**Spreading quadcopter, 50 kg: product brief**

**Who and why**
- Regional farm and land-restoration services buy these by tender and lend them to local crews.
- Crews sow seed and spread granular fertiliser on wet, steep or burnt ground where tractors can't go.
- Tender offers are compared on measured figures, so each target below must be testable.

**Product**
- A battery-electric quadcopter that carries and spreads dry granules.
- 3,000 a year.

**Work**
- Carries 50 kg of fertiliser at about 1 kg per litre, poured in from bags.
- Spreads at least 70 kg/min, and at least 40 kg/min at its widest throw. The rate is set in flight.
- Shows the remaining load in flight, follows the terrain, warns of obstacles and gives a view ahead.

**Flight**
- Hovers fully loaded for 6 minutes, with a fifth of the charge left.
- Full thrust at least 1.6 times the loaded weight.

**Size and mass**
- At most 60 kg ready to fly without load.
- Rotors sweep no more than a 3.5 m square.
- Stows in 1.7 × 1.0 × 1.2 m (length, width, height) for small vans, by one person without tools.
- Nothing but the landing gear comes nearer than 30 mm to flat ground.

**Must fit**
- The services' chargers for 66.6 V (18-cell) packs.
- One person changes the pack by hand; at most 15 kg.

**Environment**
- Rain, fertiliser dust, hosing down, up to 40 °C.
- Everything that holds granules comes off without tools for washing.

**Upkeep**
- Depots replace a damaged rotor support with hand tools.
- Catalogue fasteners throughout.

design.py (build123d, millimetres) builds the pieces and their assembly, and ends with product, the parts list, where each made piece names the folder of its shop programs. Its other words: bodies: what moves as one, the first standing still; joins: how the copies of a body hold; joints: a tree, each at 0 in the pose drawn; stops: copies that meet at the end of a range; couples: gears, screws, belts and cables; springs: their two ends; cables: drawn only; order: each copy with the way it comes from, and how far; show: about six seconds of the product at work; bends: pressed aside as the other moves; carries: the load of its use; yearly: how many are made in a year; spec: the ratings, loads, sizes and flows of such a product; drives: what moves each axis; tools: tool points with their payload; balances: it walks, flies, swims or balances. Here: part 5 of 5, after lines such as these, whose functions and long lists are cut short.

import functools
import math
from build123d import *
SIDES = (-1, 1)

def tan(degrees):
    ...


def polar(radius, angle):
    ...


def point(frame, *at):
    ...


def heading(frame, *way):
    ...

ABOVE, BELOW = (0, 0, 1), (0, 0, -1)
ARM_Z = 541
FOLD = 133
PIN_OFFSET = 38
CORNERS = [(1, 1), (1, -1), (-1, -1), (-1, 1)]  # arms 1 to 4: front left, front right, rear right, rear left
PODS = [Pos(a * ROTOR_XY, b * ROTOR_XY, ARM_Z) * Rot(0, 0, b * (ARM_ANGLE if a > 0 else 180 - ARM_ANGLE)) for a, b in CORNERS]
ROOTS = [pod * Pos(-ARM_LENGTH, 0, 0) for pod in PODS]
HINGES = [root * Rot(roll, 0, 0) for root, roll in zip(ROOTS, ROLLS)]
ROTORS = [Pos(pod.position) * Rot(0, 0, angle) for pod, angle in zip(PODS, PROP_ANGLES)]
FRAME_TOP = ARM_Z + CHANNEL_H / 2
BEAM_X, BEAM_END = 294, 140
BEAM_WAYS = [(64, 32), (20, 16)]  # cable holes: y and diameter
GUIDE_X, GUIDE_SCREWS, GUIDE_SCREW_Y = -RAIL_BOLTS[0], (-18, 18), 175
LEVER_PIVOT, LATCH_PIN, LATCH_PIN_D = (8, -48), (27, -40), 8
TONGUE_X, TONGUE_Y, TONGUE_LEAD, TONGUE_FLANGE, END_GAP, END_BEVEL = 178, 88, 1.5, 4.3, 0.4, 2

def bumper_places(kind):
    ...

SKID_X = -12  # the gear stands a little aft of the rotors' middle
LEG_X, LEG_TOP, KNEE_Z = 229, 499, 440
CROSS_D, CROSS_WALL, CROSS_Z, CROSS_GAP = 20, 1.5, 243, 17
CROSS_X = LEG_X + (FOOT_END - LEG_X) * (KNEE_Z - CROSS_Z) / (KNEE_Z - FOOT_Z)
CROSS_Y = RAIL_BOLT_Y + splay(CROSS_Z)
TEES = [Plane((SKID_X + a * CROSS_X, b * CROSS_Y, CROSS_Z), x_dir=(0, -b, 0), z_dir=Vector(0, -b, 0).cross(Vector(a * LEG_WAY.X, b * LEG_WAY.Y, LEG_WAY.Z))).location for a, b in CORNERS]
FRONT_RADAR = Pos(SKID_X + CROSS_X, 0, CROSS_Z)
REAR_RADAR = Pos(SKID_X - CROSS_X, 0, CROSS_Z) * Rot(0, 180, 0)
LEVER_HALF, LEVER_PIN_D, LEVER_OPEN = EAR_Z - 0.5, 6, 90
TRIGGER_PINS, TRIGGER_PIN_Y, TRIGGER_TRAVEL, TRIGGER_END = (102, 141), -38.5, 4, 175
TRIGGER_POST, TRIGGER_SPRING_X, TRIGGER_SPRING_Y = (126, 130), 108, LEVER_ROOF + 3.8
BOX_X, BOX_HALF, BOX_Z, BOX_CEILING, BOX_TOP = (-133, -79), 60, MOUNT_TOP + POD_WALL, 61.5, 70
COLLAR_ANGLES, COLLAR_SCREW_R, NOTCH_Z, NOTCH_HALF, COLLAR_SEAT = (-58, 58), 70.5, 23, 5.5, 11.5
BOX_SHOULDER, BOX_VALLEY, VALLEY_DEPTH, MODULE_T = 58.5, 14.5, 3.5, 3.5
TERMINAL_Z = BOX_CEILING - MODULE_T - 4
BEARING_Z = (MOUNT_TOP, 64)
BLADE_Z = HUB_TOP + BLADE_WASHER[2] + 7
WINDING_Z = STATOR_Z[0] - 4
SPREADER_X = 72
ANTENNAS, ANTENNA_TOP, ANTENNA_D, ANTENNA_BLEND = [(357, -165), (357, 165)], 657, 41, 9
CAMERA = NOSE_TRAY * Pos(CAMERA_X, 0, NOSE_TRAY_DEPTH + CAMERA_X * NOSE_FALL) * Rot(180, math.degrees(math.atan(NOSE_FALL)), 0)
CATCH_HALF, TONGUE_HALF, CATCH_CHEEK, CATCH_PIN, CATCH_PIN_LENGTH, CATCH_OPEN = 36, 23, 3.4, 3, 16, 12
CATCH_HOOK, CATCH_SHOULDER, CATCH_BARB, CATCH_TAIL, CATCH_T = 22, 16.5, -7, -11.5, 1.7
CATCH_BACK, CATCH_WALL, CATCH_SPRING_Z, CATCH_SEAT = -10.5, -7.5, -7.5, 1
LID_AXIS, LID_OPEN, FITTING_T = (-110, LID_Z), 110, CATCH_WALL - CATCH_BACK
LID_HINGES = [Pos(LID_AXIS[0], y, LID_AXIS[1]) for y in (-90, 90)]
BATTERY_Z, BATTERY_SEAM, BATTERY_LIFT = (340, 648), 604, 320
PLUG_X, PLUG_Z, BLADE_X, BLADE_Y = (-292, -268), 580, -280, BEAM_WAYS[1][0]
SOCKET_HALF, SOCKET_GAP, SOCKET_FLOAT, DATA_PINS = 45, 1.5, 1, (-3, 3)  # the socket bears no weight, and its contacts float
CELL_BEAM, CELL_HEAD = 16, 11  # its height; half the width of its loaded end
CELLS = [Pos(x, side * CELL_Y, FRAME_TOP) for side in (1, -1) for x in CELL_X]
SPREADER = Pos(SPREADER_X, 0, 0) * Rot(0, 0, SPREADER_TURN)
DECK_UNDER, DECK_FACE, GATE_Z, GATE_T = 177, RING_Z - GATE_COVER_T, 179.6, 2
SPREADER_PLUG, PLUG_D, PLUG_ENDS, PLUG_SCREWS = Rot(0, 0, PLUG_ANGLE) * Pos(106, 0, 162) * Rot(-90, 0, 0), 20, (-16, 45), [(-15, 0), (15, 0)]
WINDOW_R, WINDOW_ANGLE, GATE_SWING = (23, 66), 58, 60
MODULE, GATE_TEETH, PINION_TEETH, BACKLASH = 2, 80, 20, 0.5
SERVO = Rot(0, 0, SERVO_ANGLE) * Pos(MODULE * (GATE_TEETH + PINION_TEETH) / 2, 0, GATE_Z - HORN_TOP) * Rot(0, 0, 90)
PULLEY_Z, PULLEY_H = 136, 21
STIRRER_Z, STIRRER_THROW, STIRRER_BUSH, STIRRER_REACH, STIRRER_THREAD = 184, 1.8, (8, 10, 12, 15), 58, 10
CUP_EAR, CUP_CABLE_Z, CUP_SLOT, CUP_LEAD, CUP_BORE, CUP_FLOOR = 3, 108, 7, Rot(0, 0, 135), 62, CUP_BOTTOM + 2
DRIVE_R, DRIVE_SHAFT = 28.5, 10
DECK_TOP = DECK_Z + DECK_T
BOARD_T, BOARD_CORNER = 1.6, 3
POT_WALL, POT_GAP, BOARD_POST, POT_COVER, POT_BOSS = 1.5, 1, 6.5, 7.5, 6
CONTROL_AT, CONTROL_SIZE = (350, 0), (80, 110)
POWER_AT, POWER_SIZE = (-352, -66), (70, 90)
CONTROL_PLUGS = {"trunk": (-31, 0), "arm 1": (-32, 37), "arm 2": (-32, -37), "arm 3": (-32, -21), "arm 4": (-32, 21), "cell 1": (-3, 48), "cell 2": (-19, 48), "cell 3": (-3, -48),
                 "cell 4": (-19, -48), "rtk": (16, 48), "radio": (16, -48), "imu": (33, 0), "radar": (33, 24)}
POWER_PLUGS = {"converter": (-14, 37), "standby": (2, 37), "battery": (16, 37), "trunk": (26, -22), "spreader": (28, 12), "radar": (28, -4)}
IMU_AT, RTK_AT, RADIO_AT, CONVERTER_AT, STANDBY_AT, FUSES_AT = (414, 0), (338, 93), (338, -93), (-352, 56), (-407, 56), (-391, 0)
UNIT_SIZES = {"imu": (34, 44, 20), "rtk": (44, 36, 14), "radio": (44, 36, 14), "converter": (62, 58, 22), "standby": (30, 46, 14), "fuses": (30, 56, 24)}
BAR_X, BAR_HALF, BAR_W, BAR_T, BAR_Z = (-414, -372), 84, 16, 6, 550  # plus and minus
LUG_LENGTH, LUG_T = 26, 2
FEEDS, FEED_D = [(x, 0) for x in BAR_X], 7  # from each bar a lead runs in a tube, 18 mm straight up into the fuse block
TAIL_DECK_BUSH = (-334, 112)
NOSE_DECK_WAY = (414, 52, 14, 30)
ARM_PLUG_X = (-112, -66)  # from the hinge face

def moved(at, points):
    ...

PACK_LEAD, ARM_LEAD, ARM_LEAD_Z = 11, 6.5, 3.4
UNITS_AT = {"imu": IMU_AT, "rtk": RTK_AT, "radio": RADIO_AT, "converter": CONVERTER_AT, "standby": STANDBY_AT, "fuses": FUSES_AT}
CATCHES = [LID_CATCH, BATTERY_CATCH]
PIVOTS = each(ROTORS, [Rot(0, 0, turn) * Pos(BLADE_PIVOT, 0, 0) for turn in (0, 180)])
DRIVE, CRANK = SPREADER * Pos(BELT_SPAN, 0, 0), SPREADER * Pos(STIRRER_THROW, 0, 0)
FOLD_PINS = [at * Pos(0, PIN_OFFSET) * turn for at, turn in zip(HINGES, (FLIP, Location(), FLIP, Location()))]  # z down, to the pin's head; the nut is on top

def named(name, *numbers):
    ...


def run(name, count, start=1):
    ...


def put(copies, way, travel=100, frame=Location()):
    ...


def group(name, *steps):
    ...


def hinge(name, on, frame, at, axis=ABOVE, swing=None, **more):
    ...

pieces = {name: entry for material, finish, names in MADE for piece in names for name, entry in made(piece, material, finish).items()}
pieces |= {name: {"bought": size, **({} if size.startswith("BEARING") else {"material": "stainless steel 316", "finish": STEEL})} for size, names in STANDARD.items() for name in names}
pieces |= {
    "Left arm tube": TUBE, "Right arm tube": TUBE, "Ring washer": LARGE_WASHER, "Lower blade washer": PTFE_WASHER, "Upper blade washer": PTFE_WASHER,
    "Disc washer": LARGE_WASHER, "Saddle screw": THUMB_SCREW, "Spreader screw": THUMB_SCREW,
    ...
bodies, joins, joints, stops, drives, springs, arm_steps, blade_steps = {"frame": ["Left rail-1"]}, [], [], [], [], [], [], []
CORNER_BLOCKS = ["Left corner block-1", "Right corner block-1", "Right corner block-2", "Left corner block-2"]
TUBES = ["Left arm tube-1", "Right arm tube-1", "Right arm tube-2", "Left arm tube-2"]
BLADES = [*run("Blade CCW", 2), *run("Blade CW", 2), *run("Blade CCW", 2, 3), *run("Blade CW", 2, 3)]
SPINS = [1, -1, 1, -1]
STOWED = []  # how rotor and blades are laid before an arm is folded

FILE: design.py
for k, (at, pod, corner, tube) in enumerate(zip(HINGES, PODS, CORNER_BLOCKS, TUBES)):
    n = k + 1
    one = lambda name: f"{name}-{n}"
    some = lambda name, count=2: run(name, count, count * k + 1)
    arm, latch, trigger, rotor = f"arm {n}", f"latch {n}", f"trigger {n}", f"rotor {n}"
    blades = [f"blade {n}a", f"blade {n}b"]
    outer, inner = some("Motor bearing outer ring"), some("Motor bearing inner ring")
    bodies[arm] = [tube, *outer, *map(one, ["Arm socket", "Fold pin", "Fold washer", "Fold nut", "Root bolt", "Pinch screw", "Lever pin", "Motor mount", "Mount cap", "Pod bolt", "Pod cover", "Pod collar", "Controller box",
                                            "Speed controller", "Motor base", "Stator", "Winding", "Outer spacer"]),
                   *(copy for name, count in (("Mount screw", 4), ("Pod cover screw", 3), ("Shelf screw", 2), ("Box screw", 4),
                                              ("Collar screw", 2), ("Collar nut", 2), ("Controller screw", 2), ("Motor screw", 4)) for copy in some(name, count))]
    bodies[latch] = [one("Latch lever"), one("Latch pin"), one("Latch eccentric"), one("Eccentric screw"), one("Trigger spring"), *some("Trigger pin")]
    bodies[trigger] = [one("Trigger")]
    bodies[rotor] = [*inner, *map(one, ["Preload washer", "Rotor shaft", "Thrust washer", "Thrust screw", "Rotor bell", "Rotor yoke", "Magnet ring", "Hub", "Hub plate"]), *some("Hub screw", 4),
                     *(copy for name in ("Lower blade washer", "Upper blade washer", "Wave washer", "Blade bolt", "Blade nut") for copy in some(name))]
    joins += [[bush, corner, "press"] for bush in some("Fold bush")] + [[pin, one("Latch lever"), "press"] for pin in some("Trigger pin")]
    joins += [[one("Latch pin"), one("Latch eccentric"), "press"]]
    joins += [[other, corner, "glue"] for other in (one("Arm plug"), "Left rail-1" if CORNERS[k][1] > 0 else "Right rail-1", f"Cross beam-{1 + (CORNERS[k][0] < 0)}")]
    joins += [[one("Lever pin"), one("Arm socket"), "press"], [one("Arm socket"), tube, "clamp"], [one("Mount cap"), tube, "clamp"], [one("Stator"), one("Motor base"), "glue"],
              [one("Rotor yoke"), one("Rotor bell"), "glue"], [one("Magnet ring"), one("Rotor yoke"), "glue"]]
    joins += [[screw, one("Rotor shaft"), "glue"] for screw in [one("Thrust screw"), *some("Hub screw", 4)]] + [[bolt, one("Hub"), "glue"] for bolt in some("Blade bolt")]  # thread-locker, retaining compound
    joins += [[race, one("Motor base"), "press"] for race in outer] + [[inner[0], one("Rotor shaft"), "glue"]]
    # Stowed, the hub lies square to the arm and both blades along it: inward on the front arms, outward on the rear.
    x, y, _ = heading(ROTORS[k].inverse() * pod, 0, 1, 0)
    hub_turn = round(math.degrees(math.atan2(y, x)))
    STOWED.append({rotor: hub_turn, blades[0]: 90 * CORNERS[k][0], blades[1]: -90 * CORNERS[k][0]})
    joints += [hinge(arm, "frame", at, (0, PIN_OFFSET, 0), swing=(0, FOLD), after={trigger: TRIGGER_TRAVEL, latch: LEVER_OPEN, **STOWED[k]}, holds_by=[one("Latch pin"), corner]),
               hinge(latch, arm, at, (*LEVER_PIVOT, 0), BELOW, (0, LEVER_OPEN), after={trigger: TRIGGER_TRAVEL}, holds_by=[one("Trigger"), one("Arm socket")]),
               {"name": trigger, "type": "slide", "on": latch, "moves": trigger, "at": point(at, TRIGGER_PINS[0], TRIGGER_PIN_Y, 0), "axis": heading(at, 1, 0, 0), "range": [0, TRIGGER_TRAVEL]},
               hinge(rotor, arm, pod, (0, 0, BEARING_Z[1]))]
    stops += [{"joint": arm, "at": 0, "between": [one("Arm socket"), corner]}, {"joint": arm, "at": FOLD, "between": [tube, f"{'Lower' if k < 2 else 'Upper'} arm rest-{1 + (CORNERS[k][1] < 0)}"]},
              {"joint": latch, "at": LEVER_OPEN, "between": [one("Latch lever"), one("Arm socket")]},
              *({"joint": trigger, "at": end, "between": [one("Trigger"), some("Trigger pin")[0]]} for end in (0, TRIGGER_TRAVEL))]
    springs.append({"copy": one("Trigger spring"), "from": [trigger, point(at, TRIGGER_SPRING_X, TRIGGER_SPRING_Y, 0)], "to": [latch, point(at, TRIGGER_POST[0], TRIGGER_SPRING_Y, 0)]})
    # Loaded, it hovers at 1900 rpm and 14 N m; 2600 rpm takes 26 N m and lifts 485 N a rotor.
    drives.append({"joint": rotor, "by": [one("Stator"), one("Magnet ring")], "rated": 15, "peak": 30, "speed": 15600})
    for name, blade, bush, wave, pivot in zip(blades, BLADES[2 * k:], some("Blade bush"), some("Wave washer"), PIVOTS[2 * k:]):
        core = blade.replace("Blade", "Blade core")
        bodies[name] = [blade, core, bush]
        joins += [[blade, core, "overmould"], [bush, blade, "press"], [bush, core, "press"]]
        joints.append(hinge(name, rotor, pivot, (0, 0, BLADE_Z), swing=(-90, 90), holds_by=[bush.replace("Blade bush", "Upper blade washer"), blade]))
        stops += [{"joint": name, "at": end, "between": [blade, one("Hub")]} for end in (-90, 90)]
        blade_steps.append(group(name, core, put(blade, ABOVE), put(bush, ABOVE)))
    arm_steps += [
        group(f"hub {n}", one("Hub"), put(some("Blade bolt"), BELOW)),
        group(f"bell {n}", one("Rotor bell"), put(one("Rotor yoke"), BELOW), put(one("Magnet ring"), BELOW), put(one("Rotor shaft"), BELOW), put(f"@hub {n}", ABOVE), put(some("Hub screw", 4), ABOVE)),
        group(f"motor {n}", one("Motor base"), put([outer[1], inner[1]], BELOW), put(one("Outer spacer"), BELOW), put([outer[0], inner[0]], BELOW),
              put([one("Stator"), one("Winding")], ABOVE), put(one("Preload washer"), ABOVE), put(f"@bell {n}", ABOVE), put(one("Thrust washer"), BELOW), put(one("Thrust screw"), BELOW)),
        group(f"controller {n}", one("Controller box"), put(one("Speed controller"), BELOW), put(some("Controller screw"), BELOW)),
        group(f"lever {n}", one("Trigger"), put(one("Trigger spring"), (0, -1, 0), frame=at), put(one("Latch lever"), (0, -1, 0), frame=at), put([*some("Trigger pin"), one("Latch eccentric")], ABOVE, frame=at),
              put(one("Eccentric screw"), (0, -1, 0), frame=at)),
        group(arm, one("Motor mount"), put(one("Pod collar"), ABOVE), put(some("Shelf screw"), ABOVE), put(f"@motor {n}", ABOVE), put(some("Motor screw", 4), BELOW),
              put(f"@controller {n}", ABOVE), put(some("Box screw", 4), BELOW), put(tube, BELOW), put(one("Mount cap"), BELOW), put([*some("Mount screw", 4), one("Pod bolt")], BELOW),
              put(one("Pod cover"), BELOW), put(some("Pod cover screw", 3), BELOW), *(put(nut, (*polar(1, angle), 0), 20, pod) for nut, angle in zip(some("Collar nut"), COLLAR_ANGLES)),
              put(some("Collar screw"), BELOW), put(one("Arm socket"), (-1, 0, 0), frame=at), put([one("Root bolt"), one("Pinch screw")], ABOVE, frame=at),
              {"put": [f"@lever {n}"], "path": [heading(at, TRIGGER_TRAVEL, 0, 0), heading(at, 0, -40, 0)]}, put(one("Lever pin"), ABOVE, frame=at)),
        put(one("Arm plug"), (1, 0, 0), 160, at), put(some("Fold bush")[0], ABOVE, 15, at), put(some("Fold bush")[1], BELOW, 15, at), put(f"@{arm}", (1, 0, 0), 60, at), put(one("Fold pin"), ABOVE, 75, FOLD_PINS[k]), put(one("Latch pin"), ABOVE, 58, at),
        *(put(one(name), BELOW, 16, FOLD_PINS[k]) for name in ("Fold washer", "Fold nut"))]

CATCH_NAMES = ["lid catch", "battery catch"]
CATCH_HOLDERS = ["Catch base-1", "Battery guide-2"]
catch_steps = []
for n, (name, at, holder) in enumerate(zip(CATCH_NAMES, CATCHES, CATCH_HOLDERS), 1):
    bodies[name] = [f"Catch-{n}"]
    pins = run("Catch pin", 2, 2 * n - 1)
    joins += [[pin, holder, "press"] for pin in pins]
    joints.append(hinge(name, "frame", at, (0, 0, 0), (0, 1, 0), (0, CATCH_OPEN)))
    stops += [{"joint": name, "at": end, "between": [f"Catch-{n}", holder]} for end in (0, CATCH_OPEN)]
    springs.append({"copy": f"Catch spring-{n}", "from": ["frame", point(at, CATCH_WALL - CATCH_SEAT, 0, CATCH_SPRING_Z)], "to": [name, point(at, CATCH_SEAT - CATCH_T, 0, CATCH_SPRING_Z)]})
    catch_steps += [put(f"Catch spring-{n}", (1, 0, 0), frame=at), put(f"Catch-{n}", (1, 0, 0.25), 30, at), *(put(pin, (0, side, 0), 18, at) for pin, side in zip(pins, SIDES))]

bodies |= {"lid": ["Lid-1", "Lid gasket-1"], "battery": ["Battery-1"], "gate": ["Gate-1"], "gate pinion": ["Gate pinion-1", "Gate servo output-1", *run("Pinion screw", 2)],
           "disc": ["Spindle-1", "Spindle pulley-1", "Pulley screw-2", "Stirrer washer-1", "Stirrer screw-1", "Disc-1", "Disc washer-1", "Disc screw-1", *run("Spindle bearing inner ring", 2)],
           "disc motor": ["Disc motor shaft-1", "Motor pulley-1", "Pulley screw-1"], "stirrer": ["Stirrer-1", "Stirrer bush-1"]}
joints += [hinge("lid", "frame", LID_HINGES[0], (0, 0, 0), (0, -1, 0), (0, LID_OPEN), after={CATCH_NAMES[0]: CATCH_OPEN}, holds_by=["Catch-1", "Lid-1"]),
           {"name": "battery", "type": "slide", "on": "frame", "moves": "battery", "at": [GUIDE_X, 0, FRAME_TOP], "axis": list(ABOVE), "range": [0, BATTERY_LIFT], "comes_out": True,
            "after": {CATCH_NAMES[1]: CATCH_OPEN}, "holds_by": "hand"},  # seated, its catch holds it
           hinge("gate", "frame", SPREADER, (0, 0, GATE_Z), swing=(0, GATE_SWING)), hinge("gate pinion", "frame", SPREADER * SERVO, (0, 0, 10)),
           hinge("disc", "frame", SPREADER, (0, 0, PULLEY_Z)), hinge("disc motor", "frame", DRIVE, (0, 0, PULLEY_Z)), hinge("stirrer", "disc", CRANK, (0, 0, STIRRER_Z))]
stops += [{"joint": "lid", "at": LID_OPEN, "between": ["Lid-1", "Hinge base-1"]}, {"joint": "battery", "at": 0, "between": ["Battery-1", "Battery guide-1"]}]
drives += [{"joint": "gate", "by": ["Gate servo-1", "Gate servo output-1"], "rated": 4, "peak": 11, "speed": 90},
           {"joint": "disc", "by": ["Disc motor-1", "Disc motor shaft-1"], "rated": 1.9, "peak": 3.5, "speed": 7200}]
REST_COPIES = [*run("Lower arm rest", 2), *run("Upper arm rest", 2)]
joins += [[f"Rest bumper-{n + 1}", REST_COPIES[n // 2], "glue"] for n in range(8)]
bends = [[f"Rest bumper-{n + 1}", TUBES[(0, 1, 3, 2)[n // 2]]] for n in range(8)]
joins += [[f"Foot sleeve-{n + 1}", f"Skid-{n // 2 + 1}", "press"] for n in range(4)]
joins += [[f"Tee cap-{n + 1}", other, "clamp"] for n, (a, b) in enumerate(CORNERS) for other in (f"Skid-{1 + (b < 0)}", f"Cross tube-{1 + (a < 0)}")]
joins += [[f"Radar clamp-{n + 1}", f"Cross tube-{n // 2 + 1}", "clamp"] for n in range(4)]
joins += [["Lid gasket-1", "Lid-1", "glue"]] + [[f"Hinge pin-{n}", f"Hinge base-{n}", "press"] for n in (1, 2)]
joins += [[f"Antenna-{n}", "Nose cover-1", "glue"] for n in (1, 2)]
joins += [[f"Spindle bearing inner ring-{n}", "Spindle-1", "press"] for n in (1, 2)]  # a push fit, j5, so that the spindle comes out
joins += [["Spindle bearing outer ring-1", "Spreader body-1", "glue"], ["Spindle bearing outer ring-2", "Spreader deck-1", "glue"], ["Spindle seal-1", "Spreader deck-1", "press"],
          ["Cable bush-1", "Tail deck-1", "press"]]  # the bush snaps in
joins += [[f"{name} bush-{n}", "Cross beam-2", "press"] for name in ("Harness", "Lead") for n in (1, 2)]
joins += [["Stirrer bush-1", "Stirrer-1", "press"], ["Heat pad-1", "Motor cup-1", "glue"], *([f"{name} potting-1", f"{name} tray-1", "glue"] for name in ("Control", "Power"))]
joins += [[screw, "Spindle-1", "glue"] for screw in ("Stirrer screw-1", "Disc screw-1")]  # thread-locker; the other screws in metal have a weaker one, which is not listed

FORE, AFT, LEFT, RIGHT = (1, 0, 0), (-1, 0, 0), (0, 1, 0), (0, -1, 0)
order = [
    {"put": ["Left rail-1"]}, put("Mid beam-1", RIGHT, 40), put("Right rail-1", RIGHT, 40),
    *(step for n, way in ((1, FORE), (2, AFT)) for step in (
        group(f"end {n}", f"Cross beam-{n}", put(f"Left corner block-{n}", LEFT, 60), put(f"Right corner block-{n}", RIGHT, 60)), put(f"@end {n}", way, 70))),
    put([*run("Harness bush", 2), *run("Lead bush", 2)], AFT, 30),
    put([*run("Front leg socket", 2), *run("Rear leg socket", 2)], BELOW), put(run("Rail bolt", 8), ABOVE),
    *(step for n, way in ((1, LEFT), (2, RIGHT)) for step in (
        put([f"Lower arm rest-{n}", f"Upper arm rest-{n}"], way), put([*run("Rest screw", 4, 4 * n - 3), *run("Rest screw", 2, 2 * n + 7), *run("Mid beam screw", 2, 2 * n - 1)], way, 44),
        group(f"skid {n}", f"Skid-{n}", {"put": run("Foot sleeve", 2, 2 * n - 1), "along": f"Skid-{n}"}), put(f"@skid {n}", BELOW, 40))),
    *(put(f"Rest bumper-{n}", (0, 0.96 * (-1) ** n, 0.28), 50, at) for n, at in enumerate(bumper_places("lower") + bumper_places("upper"), 1)),
    put(named("Leg bolt", 1, 4), LEFT, 42), put(named("Leg bolt", 2, 3), RIGHT, 42), put(named("Leg nut", 1, 4), RIGHT, 12), put(named("Leg nut", 2, 3), LEFT, 12),
    *(step for n, name, at in ((1, "Front radar", FRONT_RADAR), (2, "Rear radar", REAR_RADAR)) for step in (
        group(f"cross tube {n}", f"Cross tube-{n}", put(f"Radar clamp-{2 * n - 1}", RIGHT, 200), put(f"Radar clamp-{2 * n}", LEFT, 200), put(run("Radar clamp screw", 2, 2 * n - 1), ABOVE, frame=at),
              put(f"{name}-1", ABOVE, frame=at), put(run("Radar screw", 2, 2 * n - 1), BELOW, frame=at)), put(f"@cross tube {n}", FORE if n == 1 else AFT, 60))),

    *(step for n, at in enumerate(TEES, 1) for step in (put(f"Tee body-{n}", BELOW, 25, at), put(f"Tee cap-{n}", ABOVE, 25, at), put(run("Tee screw", 2, 2 * n - 1), ABOVE, 21, at),
                                                        put([f"Tee leg bolt-{n}", f"Tee tube bolt-{n}"], ABOVE, 42, at), put(run("Tee nut", 2, 2 * n - 1), BELOW, 10, at))),
    put([*run("Load cell", 4), *run("Battery guide", 2)], ABOVE), put([*run("Load cell screw", 8), *run("Guide screw", 4)], ABOVE),
    put("Battery socket-1", FORE, 20), put(run("Battery socket screw", 2), AFT, 30),
    *(group(f"{name} module", f"{name} tray-1", put(f"{name} board-1", ABOVE), put(run("Board screw", 4, first), ABOVE), {"put": [f"{name} potting-1"], "in_place": "poured"})
      for name, first in (("Control", 1), ("Power", 5))),
    group("nose deck", "Nose deck-1", put(["Inertial unit-1", "RTK receiver-1", "Radio link-1"], ABOVE), put("@Control module", ABOVE), put(run("Unit screw", 8), ABOVE), put(run("Unit nut", 8), BELOW)),
    group("tail deck", "Tail deck-1", put(["Converter-1", "Standby converter-1", "Fuse block-1", "Cable bush-1"], ABOVE), put("@Power module", ABOVE), put(run("Unit screw", 8, 9), ABOVE),
          put(run("Unit nut", 8, 9), BELOW), put("Bar carrier-1", BELOW), put(run("Carrier screw", 2), ABOVE), put(run("Bus bar", 2), BELOW), put([*run("Bar screw", 4), *run("Cable lug", 6)], BELOW),
          put(run("Lug screw", 6), BELOW), put("Bar cover-1", BELOW), put(run("Carrier screw", 2, 3), BELOW)),
    put(run("Deck spacer", 8), ABOVE), put(["@nose deck"], ABOVE), put(["@tail deck"], ABOVE), put(run("Beam bolt", 8), ABOVE), put(run("Beam nut", 8), BELOW, 12),
    *arm_steps,
    group("nose cover", "Nose cover-1", put(run("Antenna", 2), BELOW)), group("nose tray", "Nose tray-1", put("Camera-1", BELOW, frame=CAMERA), put(run("Camera screw", 2), ABOVE, frame=CAMERA)),
    put("@nose tray", BELOW, 70), put("Tail tray-1", BELOW, 60), put("@nose cover", ABOVE), put("Tail cover-1", ABOVE), put(run("Post screw", 4), BELOW, 165),
    group("hopper", "Hopper-1", put("Catch base-1", FORE), put(run("Hinge base", 2), AFT), put(run("Lid fitting screw", 2), FORE), put(run("Lid fitting screw", 4, 3), AFT),
          {"put": run("Lid fitting nut", 2), "path": [[-40, 0, 0], [0, 0, 60]]}, {"put": run("Lid fitting nut", 4, 3), "path": [[40, 0, 0], [0, 0, 60]]},
          put(["Nut ring-1", *run("Saddle", 2)], BELOW, 450), put(run("Ring washer", 6), ABOVE, 680), put(run("Ring screw", 6), ABOVE, 680),
          *(put(run(name, 4), ABOVE, 30) for name in ("Hopper washer", "Hopper screw")), put(run("Hopper nut", 4), BELOW, 12)),
    put("@hopper", ABOVE, 520), put(run("Saddle screw", 2), LEFT, 12), put(run("Saddle screw", 2, 3), RIGHT, 12),
    group("spreader deck", "Spreader deck-1", put(["Spindle bearing outer ring-2", "Spindle bearing inner ring-2"], BELOW), put("Spindle seal-1", ABOVE),
          put(["Gate servo-1", "Gate servo output-1"], BELOW), put(run("Servo screw", 4), BELOW), put("Gate-1", ABOVE), put("Gate pinion-1", ABOVE), put(run("Pinion screw", 2), ABOVE),
          put("Spreader plug-1", ABOVE, 25, SPREADER * SPREADER_PLUG), put(run("Plug screw", 2), ABOVE, 12, SPREADER * SPREADER_PLUG),
          put(run("Plug nut", 2), BELOW, 8, SPREADER * SPREADER_PLUG)),
    group("cup", "Motor cup-1", put("Heat pad-1", ABOVE)), group("stirrer", "Stirrer-1", put("Stirrer bush-1", BELOW)),
    group("spreader", "Spreader body-1", put(["Spindle bearing outer ring-1", "Spindle bearing inner ring-1"], ABOVE), put(["Disc motor-1", "Disc motor shaft-1"], BELOW),
          put([*run("Disc motor screw", 4), "Spindle-1"], ABOVE), put(["Motor pulley-1", "Spindle pulley-1"], ABOVE), put(run("Pulley screw", 2), FORE, 10, SPREADER),
          {"put": ["Belt-1"], "in_place": "wound"},  # it is endless, and goes on with its pulleys before the motor is slid tight
          put("@spreader deck", ABOVE), put("@cup", BELOW), put(run("Cup screw", 2), BELOW), put("Gate cover-1", ABOVE), put([*run("Spreader bolt", 3), "Gate wiper-1"], ABOVE),
          put(run("Spreader nut", 3), BELOW, 15), *(put(name, ABOVE) for name in ("@stirrer", "Stirrer washer-1", "Stirrer screw-1"))),
    put("@spreader", BELOW, 25), put(run("Spreader screw", 3), BELOW, 12), put("Guard-1", BELOW, 70), put(run("Guard screw", 4), BELOW, 16), put("Disc-1", BELOW, 30), put("Disc washer-1", BELOW, 12),
    put("Disc screw-1", BELOW, 14),
    group("lid", "Lid-1", put("Lid gasket-1", BELOW)),
    put("@lid", ABOVE), put("Hinge pin-1", RIGHT, 32), put("Hinge pin-2", LEFT, 32), put("Battery-1", ABOVE, BATTERY_LIFT), *catch_steps,
    *blade_steps, put(run("Lower blade washer", 8), ABOVE), *(put(f"@{step['group']}", ABOVE) for step in blade_steps),
    *(put(run(name, count), ABOVE) for name, count in (("Upper blade washer", 8), ("Wave washer", 8), ("Hub plate", 4), ("Blade nut", 8))),
]

# Supply rails
#   66.6 V, 200 A (500 A peak): battery, whose management board has the main fuse and switch -> socket -> two 35 mm2 leads -> bus bars.
#     Each speed controller (125 A peak) has a pair of 8 AWG leads from the bars, and a throttle and CAN lead from the control board, through its arm's plug;
#     over the fold each lead lies in a braided sleeve. Three phase leads go to its motor.
#     The fuse block stands on the bars: 4 A for the converter, 2 A for the standby converter, and 10 A for the disc motor alone (4.5 A, 8 A peak; its driver and Hall sensors are built in).
#   12 V, 10 A: converter -> power board -> rear radar, and by the trunk -> control board -> front radar, radio link and camera; each branch behind a resetting fuse.
#   7.4 V, 3 A: step-down on the power board -> resetting fuse -> spreader's plug -> gate servo. Its pulse and the disc's come along the trunk.
#   5 V, 3 A: step-down on the power board, or the standby converter, each through a diode -> trunk -> inertial unit, RTK receiver and its antennas,
#     and the control board, whose 3.3 V feeds the four load cells.
# The inertial unit has a CAN bus to itself. The other, at 250 kbit/s, brings the radars' and controllers' reports, and the battery's current, charge, cell volts and heat.
# The motors are sensorless and have no brakes. The handset cuts their power; so does the battery's switch, the loss of their commands, or the control board when a rotor fails.
def cable(d, finish, *corners):
    """A corner is a point of the frame, or a body and a point; each is rounded to three diameters."""
    way = [(c[0], Vector(c[1])) if isinstance(c[0], str) else ("frame", Vector(c)) for c in corners]
    runs = [(b - a).normalized() for (_, a), (_, b) in zip(way, way[1:])]
    through = [(*way[0], runs[0])]
    for (body, at), into, out in zip(way[1:], runs, runs[1:]):
        lead = 3.1 * d * tan(into.get_angle(out) / 2)
        through += [(body, at - into * lead, into), (body, at + out * lead, out)] if lead > 1.5 else [(body, at, (into + out).normalized())]
    through.append((*way[-1], runs[-1]))
    return {"d": d, "finish": finish, "through": [[body, [round(v, 1) for v in at], [round(v, 3) for v in run]] for body, at, run in through]}


def plug(board, plugs, name, rise):
    """Out of a board's plug, and up."""
    x, y = moved(board, [plugs[name]])[0]
    return [(x, y, BOARD_TOP), (x, y, BOARD_TOP + rise)]


def control(name, rise=18):
    return plug(CONTROL_AT, CONTROL_PLUGS, name, rise)


def power(name, rise=22):
    return plug(POWER_AT, POWER_PLUGS, name, rise)


def unit_lead(kind, dx, dy, z):
    """Out of a module's top, and up."""
    x, y = moved(UNITS_AT[kind], [(dx, dy)])[0]
    return [(x, y, DECK_TOP + UNIT_SIZES[kind][2]), (x, y, z)]


def through_tail(top, dx, dy, y, z):
    """Down through the deck's bush, and across to the hole in the beam."""
    x, way = moved(TAIL_DECK_BUSH, [(dx, dy)])[0]
    return [(x, way, top), (x, way, z), (x, y, z)]


def along_rail(side, y, z):
    """Along the rail's inner wall, through the mid beam's notch; the ties that hold it there are not drawn."""
    return [(x, side * y, z) for x in (8 - TONGUE_X, 30 - TONGUE_X, TONGUE_X - 30, TONGUE_X - 8)]


def spreader_plug(end, x, out=0):
    return point(SPREADER * SPREADER_PLUG, x, 0, PLUG_ENDS[end] + out)


SLACK_WAVES, SLACK_START, SLACK_STEP, SLACK_HEIGHT = 11, -630, 40, 15  # the waves give 60 mm; the fold takes 48


def into_corner(k, lane):
    return [point(ROOTS[k], x, *lane) for x in (ARM_PLUG_X[0] - 16, ARM_PLUG_X[0])]


def through_arm(k, hinge_z, tube_lane, pod_lane, rise_x, end):
    """From the arm's plug, past the fold on its pin's side, and in waves along the tube, where the slack for folding lies."""
    arm = f"arm {k + 1}"
    waves = [(SLACK_START + SLACK_STEP * n, tube_lane, SLACK_HEIGHT * (-1) ** n) for n in range(SLACK_WAVES)]
    return [point(HINGES[k], ARM_PLUG_X[1], 12, hinge_z), (arm, point(HINGES[k], 70, 12, hinge_z)),
            *((arm, point(PODS[k], *at)) for at in [*waves, (-190, *pod_lane), (rise_x, *pod_lane), (rise_x, *end)])]


RED, WIRE = "#b02018 plastic", "black rubber"
BOARD_TOP, WAY_Y = DECK_TOP + BOARD_POST + BOARD_T, BEAM_WAYS[0][0]
LUG_ENDS = [x + LUG_LENGTH for x in BAR_X]
cables = [cable(PACK_LEAD, finish, (-BEAM_X, y, ARM_Z), (x, y, ARM_Z)) for finish, x, y in zip((RED, WIRE), LUG_ENDS, (-BLADE_Y, BLADE_Y))]
for k, (end, side) in enumerate(CORNERS):
    arm, z = f"arm {k + 1}", ARM_Z - ARM_LEAD_Z * end
    for pole, (finish, x) in enumerate(zip((RED, WIRE), LUG_ENDS)):
        outer = (pole == 1) == (side > 0)
        y, turn, lane = side * (72 if outer else 56), -280 if outer else -273, 7 * outer
        run_to = [(turn, side * (147 + lane), z), (260 - lane / 2, side * (147 + lane), z)] if end > 0 else [(turn, side * 122, z)]
        way = into_corner(k, (side * (lane - 3.5), z - ARM_Z))
        cables += [cable(ARM_LEAD, finish, (x, y, z), (turn, y, z), *run_to, *way[end > 0:]),
                   cable(ARM_LEAD, finish, *through_arm(k, 3.5 - 7 * pole, 7 - 14 * pole, (7 - 14 * pole, 0), -102, (7 - 14 * pole, TERMINAL_Z)))]
    start = control(arm)
    y, z = start[0][1], ARM_Z + 6
    run_to = [(264, side * 140, z)] if end > 0 else [(230, side * 152, z), *along_rail(side, 157, z)[::-1], (-254, side * 152, z)]
    cables += [cable(4, WIRE, *start, (276, y, start[1][2]), (276, y, z), (276, side * (90 + 10 * end), z), *run_to, *into_corner(k, (0, 10))),
               cable(4, WIRE, *through_arm(k, 10.5, 0, (-7, -7), -95.5, (0, BOX_CEILING - MODULE_T)))]
    cables += [cable(5, WIRE, *((arm, point(PODS[k], x, y, z)) for x, z in ((-89, TERMINAL_Z), (-89, 0), (-54, 0), (-54, WINDING_Z)))) for y in (-5.5, 0, 5.5)]
for n, cell in enumerate(CELLS):
    (x, y, z), side, lane = point(cell, -35, 0, CELL_BEAM / 2), 1 if n < 2 else -1, 147 + 5 * (n % 2)
    end = control(f"cell {n + 1}", 24)[::-1]
    cables.append(cable(3, WIRE, (x, y, z), (x - 14, y, z), (x - 14, side * lane, z), (x + 40, side * lane, 559), (240, side * lane, 559), (284, side * (lane - 24), 559),
                        (284, side * (lane - 24), end[0][2]), *end))

trunk_start, trunk_end = power("trunk", 26), control("trunk", 26)[::-1]
cables.append(cable(6, WIRE, *trunk_start, *through_tail(trunk_start[1][2], -1, 4, WAY_Y, 551), (-277, WAY_Y, 551), (-277, 140, 551), *along_rail(1, 150, 547),
                    (268, 110, 554), (268, 0, 554), (268, 0, trunk_end[0][2]), *trunk_end))
for start, d, way, y, lane, down, pin in ((unit_lead("fuses", 20, 0, 616), 5, (1, -4), WAY_Y, 146, -50, 4), (power("spreader", 28), 3, (-5, -3), WAY_Y - 5.5, 143, -58, -4)):
    cables.append(cable(d, WIRE, *start, *through_tail(start[1][2], *way, y, 530.5), (-276, y, 530.5), (-276, lane, 530.5), (-180, lane, 530.5), (-140, lane, 512), (down, lane, 512),
                        (down, lane, SPREADER_PLUG.position.Z), spreader_plug(1, pin, 25), spreader_plug(1, pin)))
cables.append(cable(5, WIRE, spreader_plug(0, 4), spreader_plug(0, 4, -24), *(point(DRIVE * CUP_LEAD, r, 0, CUP_CABLE_Z) for r in (60, DRIVE_R))))
turn, servo_end = spreader_plug(0, -4, -14), [point(SPREADER * SERVO, *at, -22.7) for at in ((-70, -28), (26, -28), (26, 0), (10.1, 0))]
cables.append(cable(3, WIRE, spreader_plug(0, -4), turn, *((x, turn[1], servo_end[0][2]) for x in (turn[0], 10)), *servo_end))
start = power("battery", 24)
cables.append(cable(3, WIRE, *start, *through_tail(start[1][2], 5, 2, WAY_Y - 6.5, 551), (-278, WAY_Y - 6.5, 551), (-278, SOCKET_HALF, 551)))
start = power("radar", 32)
cables.append(cable(3, WIRE, *start, *through_tail(start[1][2], 5.5, -2, WAY_Y + 5.5, 530.5), (-282, WAY_Y + 5.5, 530.5), (-282, WAY_Y + 5.5, 505), (-280, 135, 490), (SKID_X - LEG_X, 155, KNEE_Z),
                    (SKID_X - CROSS_X + 24, CROSS_Y - 27, CROSS_Z + 30), (SKID_X - CROSS_X + 30, CROSS_Y - 60, CROSS_Z - 10), point(REAR_RADAR, 22, 75, 57), point(REAR_RADAR, 22, 46, 57)))
start = control("radar", 32)
cables.append(cable(3, WIRE, *start, (272, 70, start[1][2]), (272, 70, 500), (200, 118, 480), (200, 118, 300), (260, 100, 300), point(FRONT_RADAR, 2, 100, 57)))
cables += [cable(3, finish, (x, y, BAR_Z + BAR_T), (x, y, DECK_TOP)) for finish, (x, y) in zip((RED, WIRE), FEEDS)]
for kind, out, dx in (("converter", 0, -12), ("standby", -18, 0)):
    start = power(kind, 30)
    cables += [cable(4, WIRE, *unit_lead("fuses", out, 0, start[1][2]), *unit_lead(kind, dx, 14, start[1][2])[::-1]), cable(4, WIRE, *unit_lead(kind, dx, -14, start[1][2]), *start[::-1])]
for kind in ("imu", "rtk", "radio"):
    top = DECK_TOP + UNIT_SIZES[kind][2]
    start = control(kind, max(top - BOARD_TOP, 0) + 11)
    cables.append(cable(3, WIRE, *start, (*UNITS_AT[kind], start[1][2]), (*UNITS_AT[kind], top)))
for (x, y), dx in zip(ANTENNAS, (-12, 12)):
    cables.append(cable(3, WIRE, (x, y, ANTENNA_TOP - 28), (x, y, 606), (RTK_AT[0] + dx, RTK_AT[1] + 8, 606), (RTK_AT[0] + dx, RTK_AT[1] + 8, DECK_TOP + UNIT_SIZES["rtk"][2])))
x, y = NOSE_DECK_WAY[:2]
cables.append(cable(3, WIRE, point(CAMERA, 0, 0, 0), point(CAMERA, 0, 0, 25), (x, y, 550), (x, y, 608), (RADIO_AT[0] + 12, RADIO_AT[1], 608), (RADIO_AT[0] + 12, RADIO_AT[1], DECK_TOP + UNIT_SIZES["radio"][2])))

ARMS = range(1, 5)
SPUN = {f"rotor {n}": 1080 * spin for n, spin in zip(ARMS, SPINS)}
show = [{"move": {"lid catch": CATCH_OPEN}, "seconds": 0.1}, {"move": {"lid": 80}, "seconds": 0.5}, {"move": {"lid": 0}, "seconds": 0.5}, {"move": {"lid catch": 0}, "seconds": 0.1},
        {"move": {**SPUN, "disc": 1080, "stirrer": -1020, "gate": GATE_SWING}, "seconds": 2.6, "steady": True},
        {"move": {"gate": 0, **{name: SPUN.get(name, 0) + angle for stowed in STOWED for name, angle in stowed.items()}, **{f"trigger {n}": TRIGGER_TRAVEL for n in ARMS}}, "seconds": 0.8},
        {"move": {f"latch {n}": LEVER_OPEN for n in ARMS}, "seconds": 0.3}, {"move": {f"arm {n}": FOLD for n in ARMS}, "seconds": 1.4}]

product = {
    "name": "Spreading quadcopter", "yearly": 3000, "pieces": pieces, "bodies": bodies, "joins": joins, "joints": joints, "stops": stops, "springs": springs, "bends": bends, "drives": drives,
    "couples": [{"follows": "gate pinion", "drive": "gate", "ratio": -GATE_TEETH / PINION_TEETH, "between": ["Gate pinion-1", "Gate-1"]},
                {"follows": "disc motor", "drive": "disc", "between": ["Motor pulley-1", "Spindle pulley-1"], "belt": "Belt-1"}],
    "tools": [{"on": "Hopper-1", "at": [SPREADER_X, 0, ARM_Z], "payload_kg": 50}],
    "balances": True, "cables": cables, "order": order, "show": show,
    "carries": [{"on": ["Hopper-1"], "newtons": 490}],
    "spec": {"grams": 48000, "volts": 66.6},
}
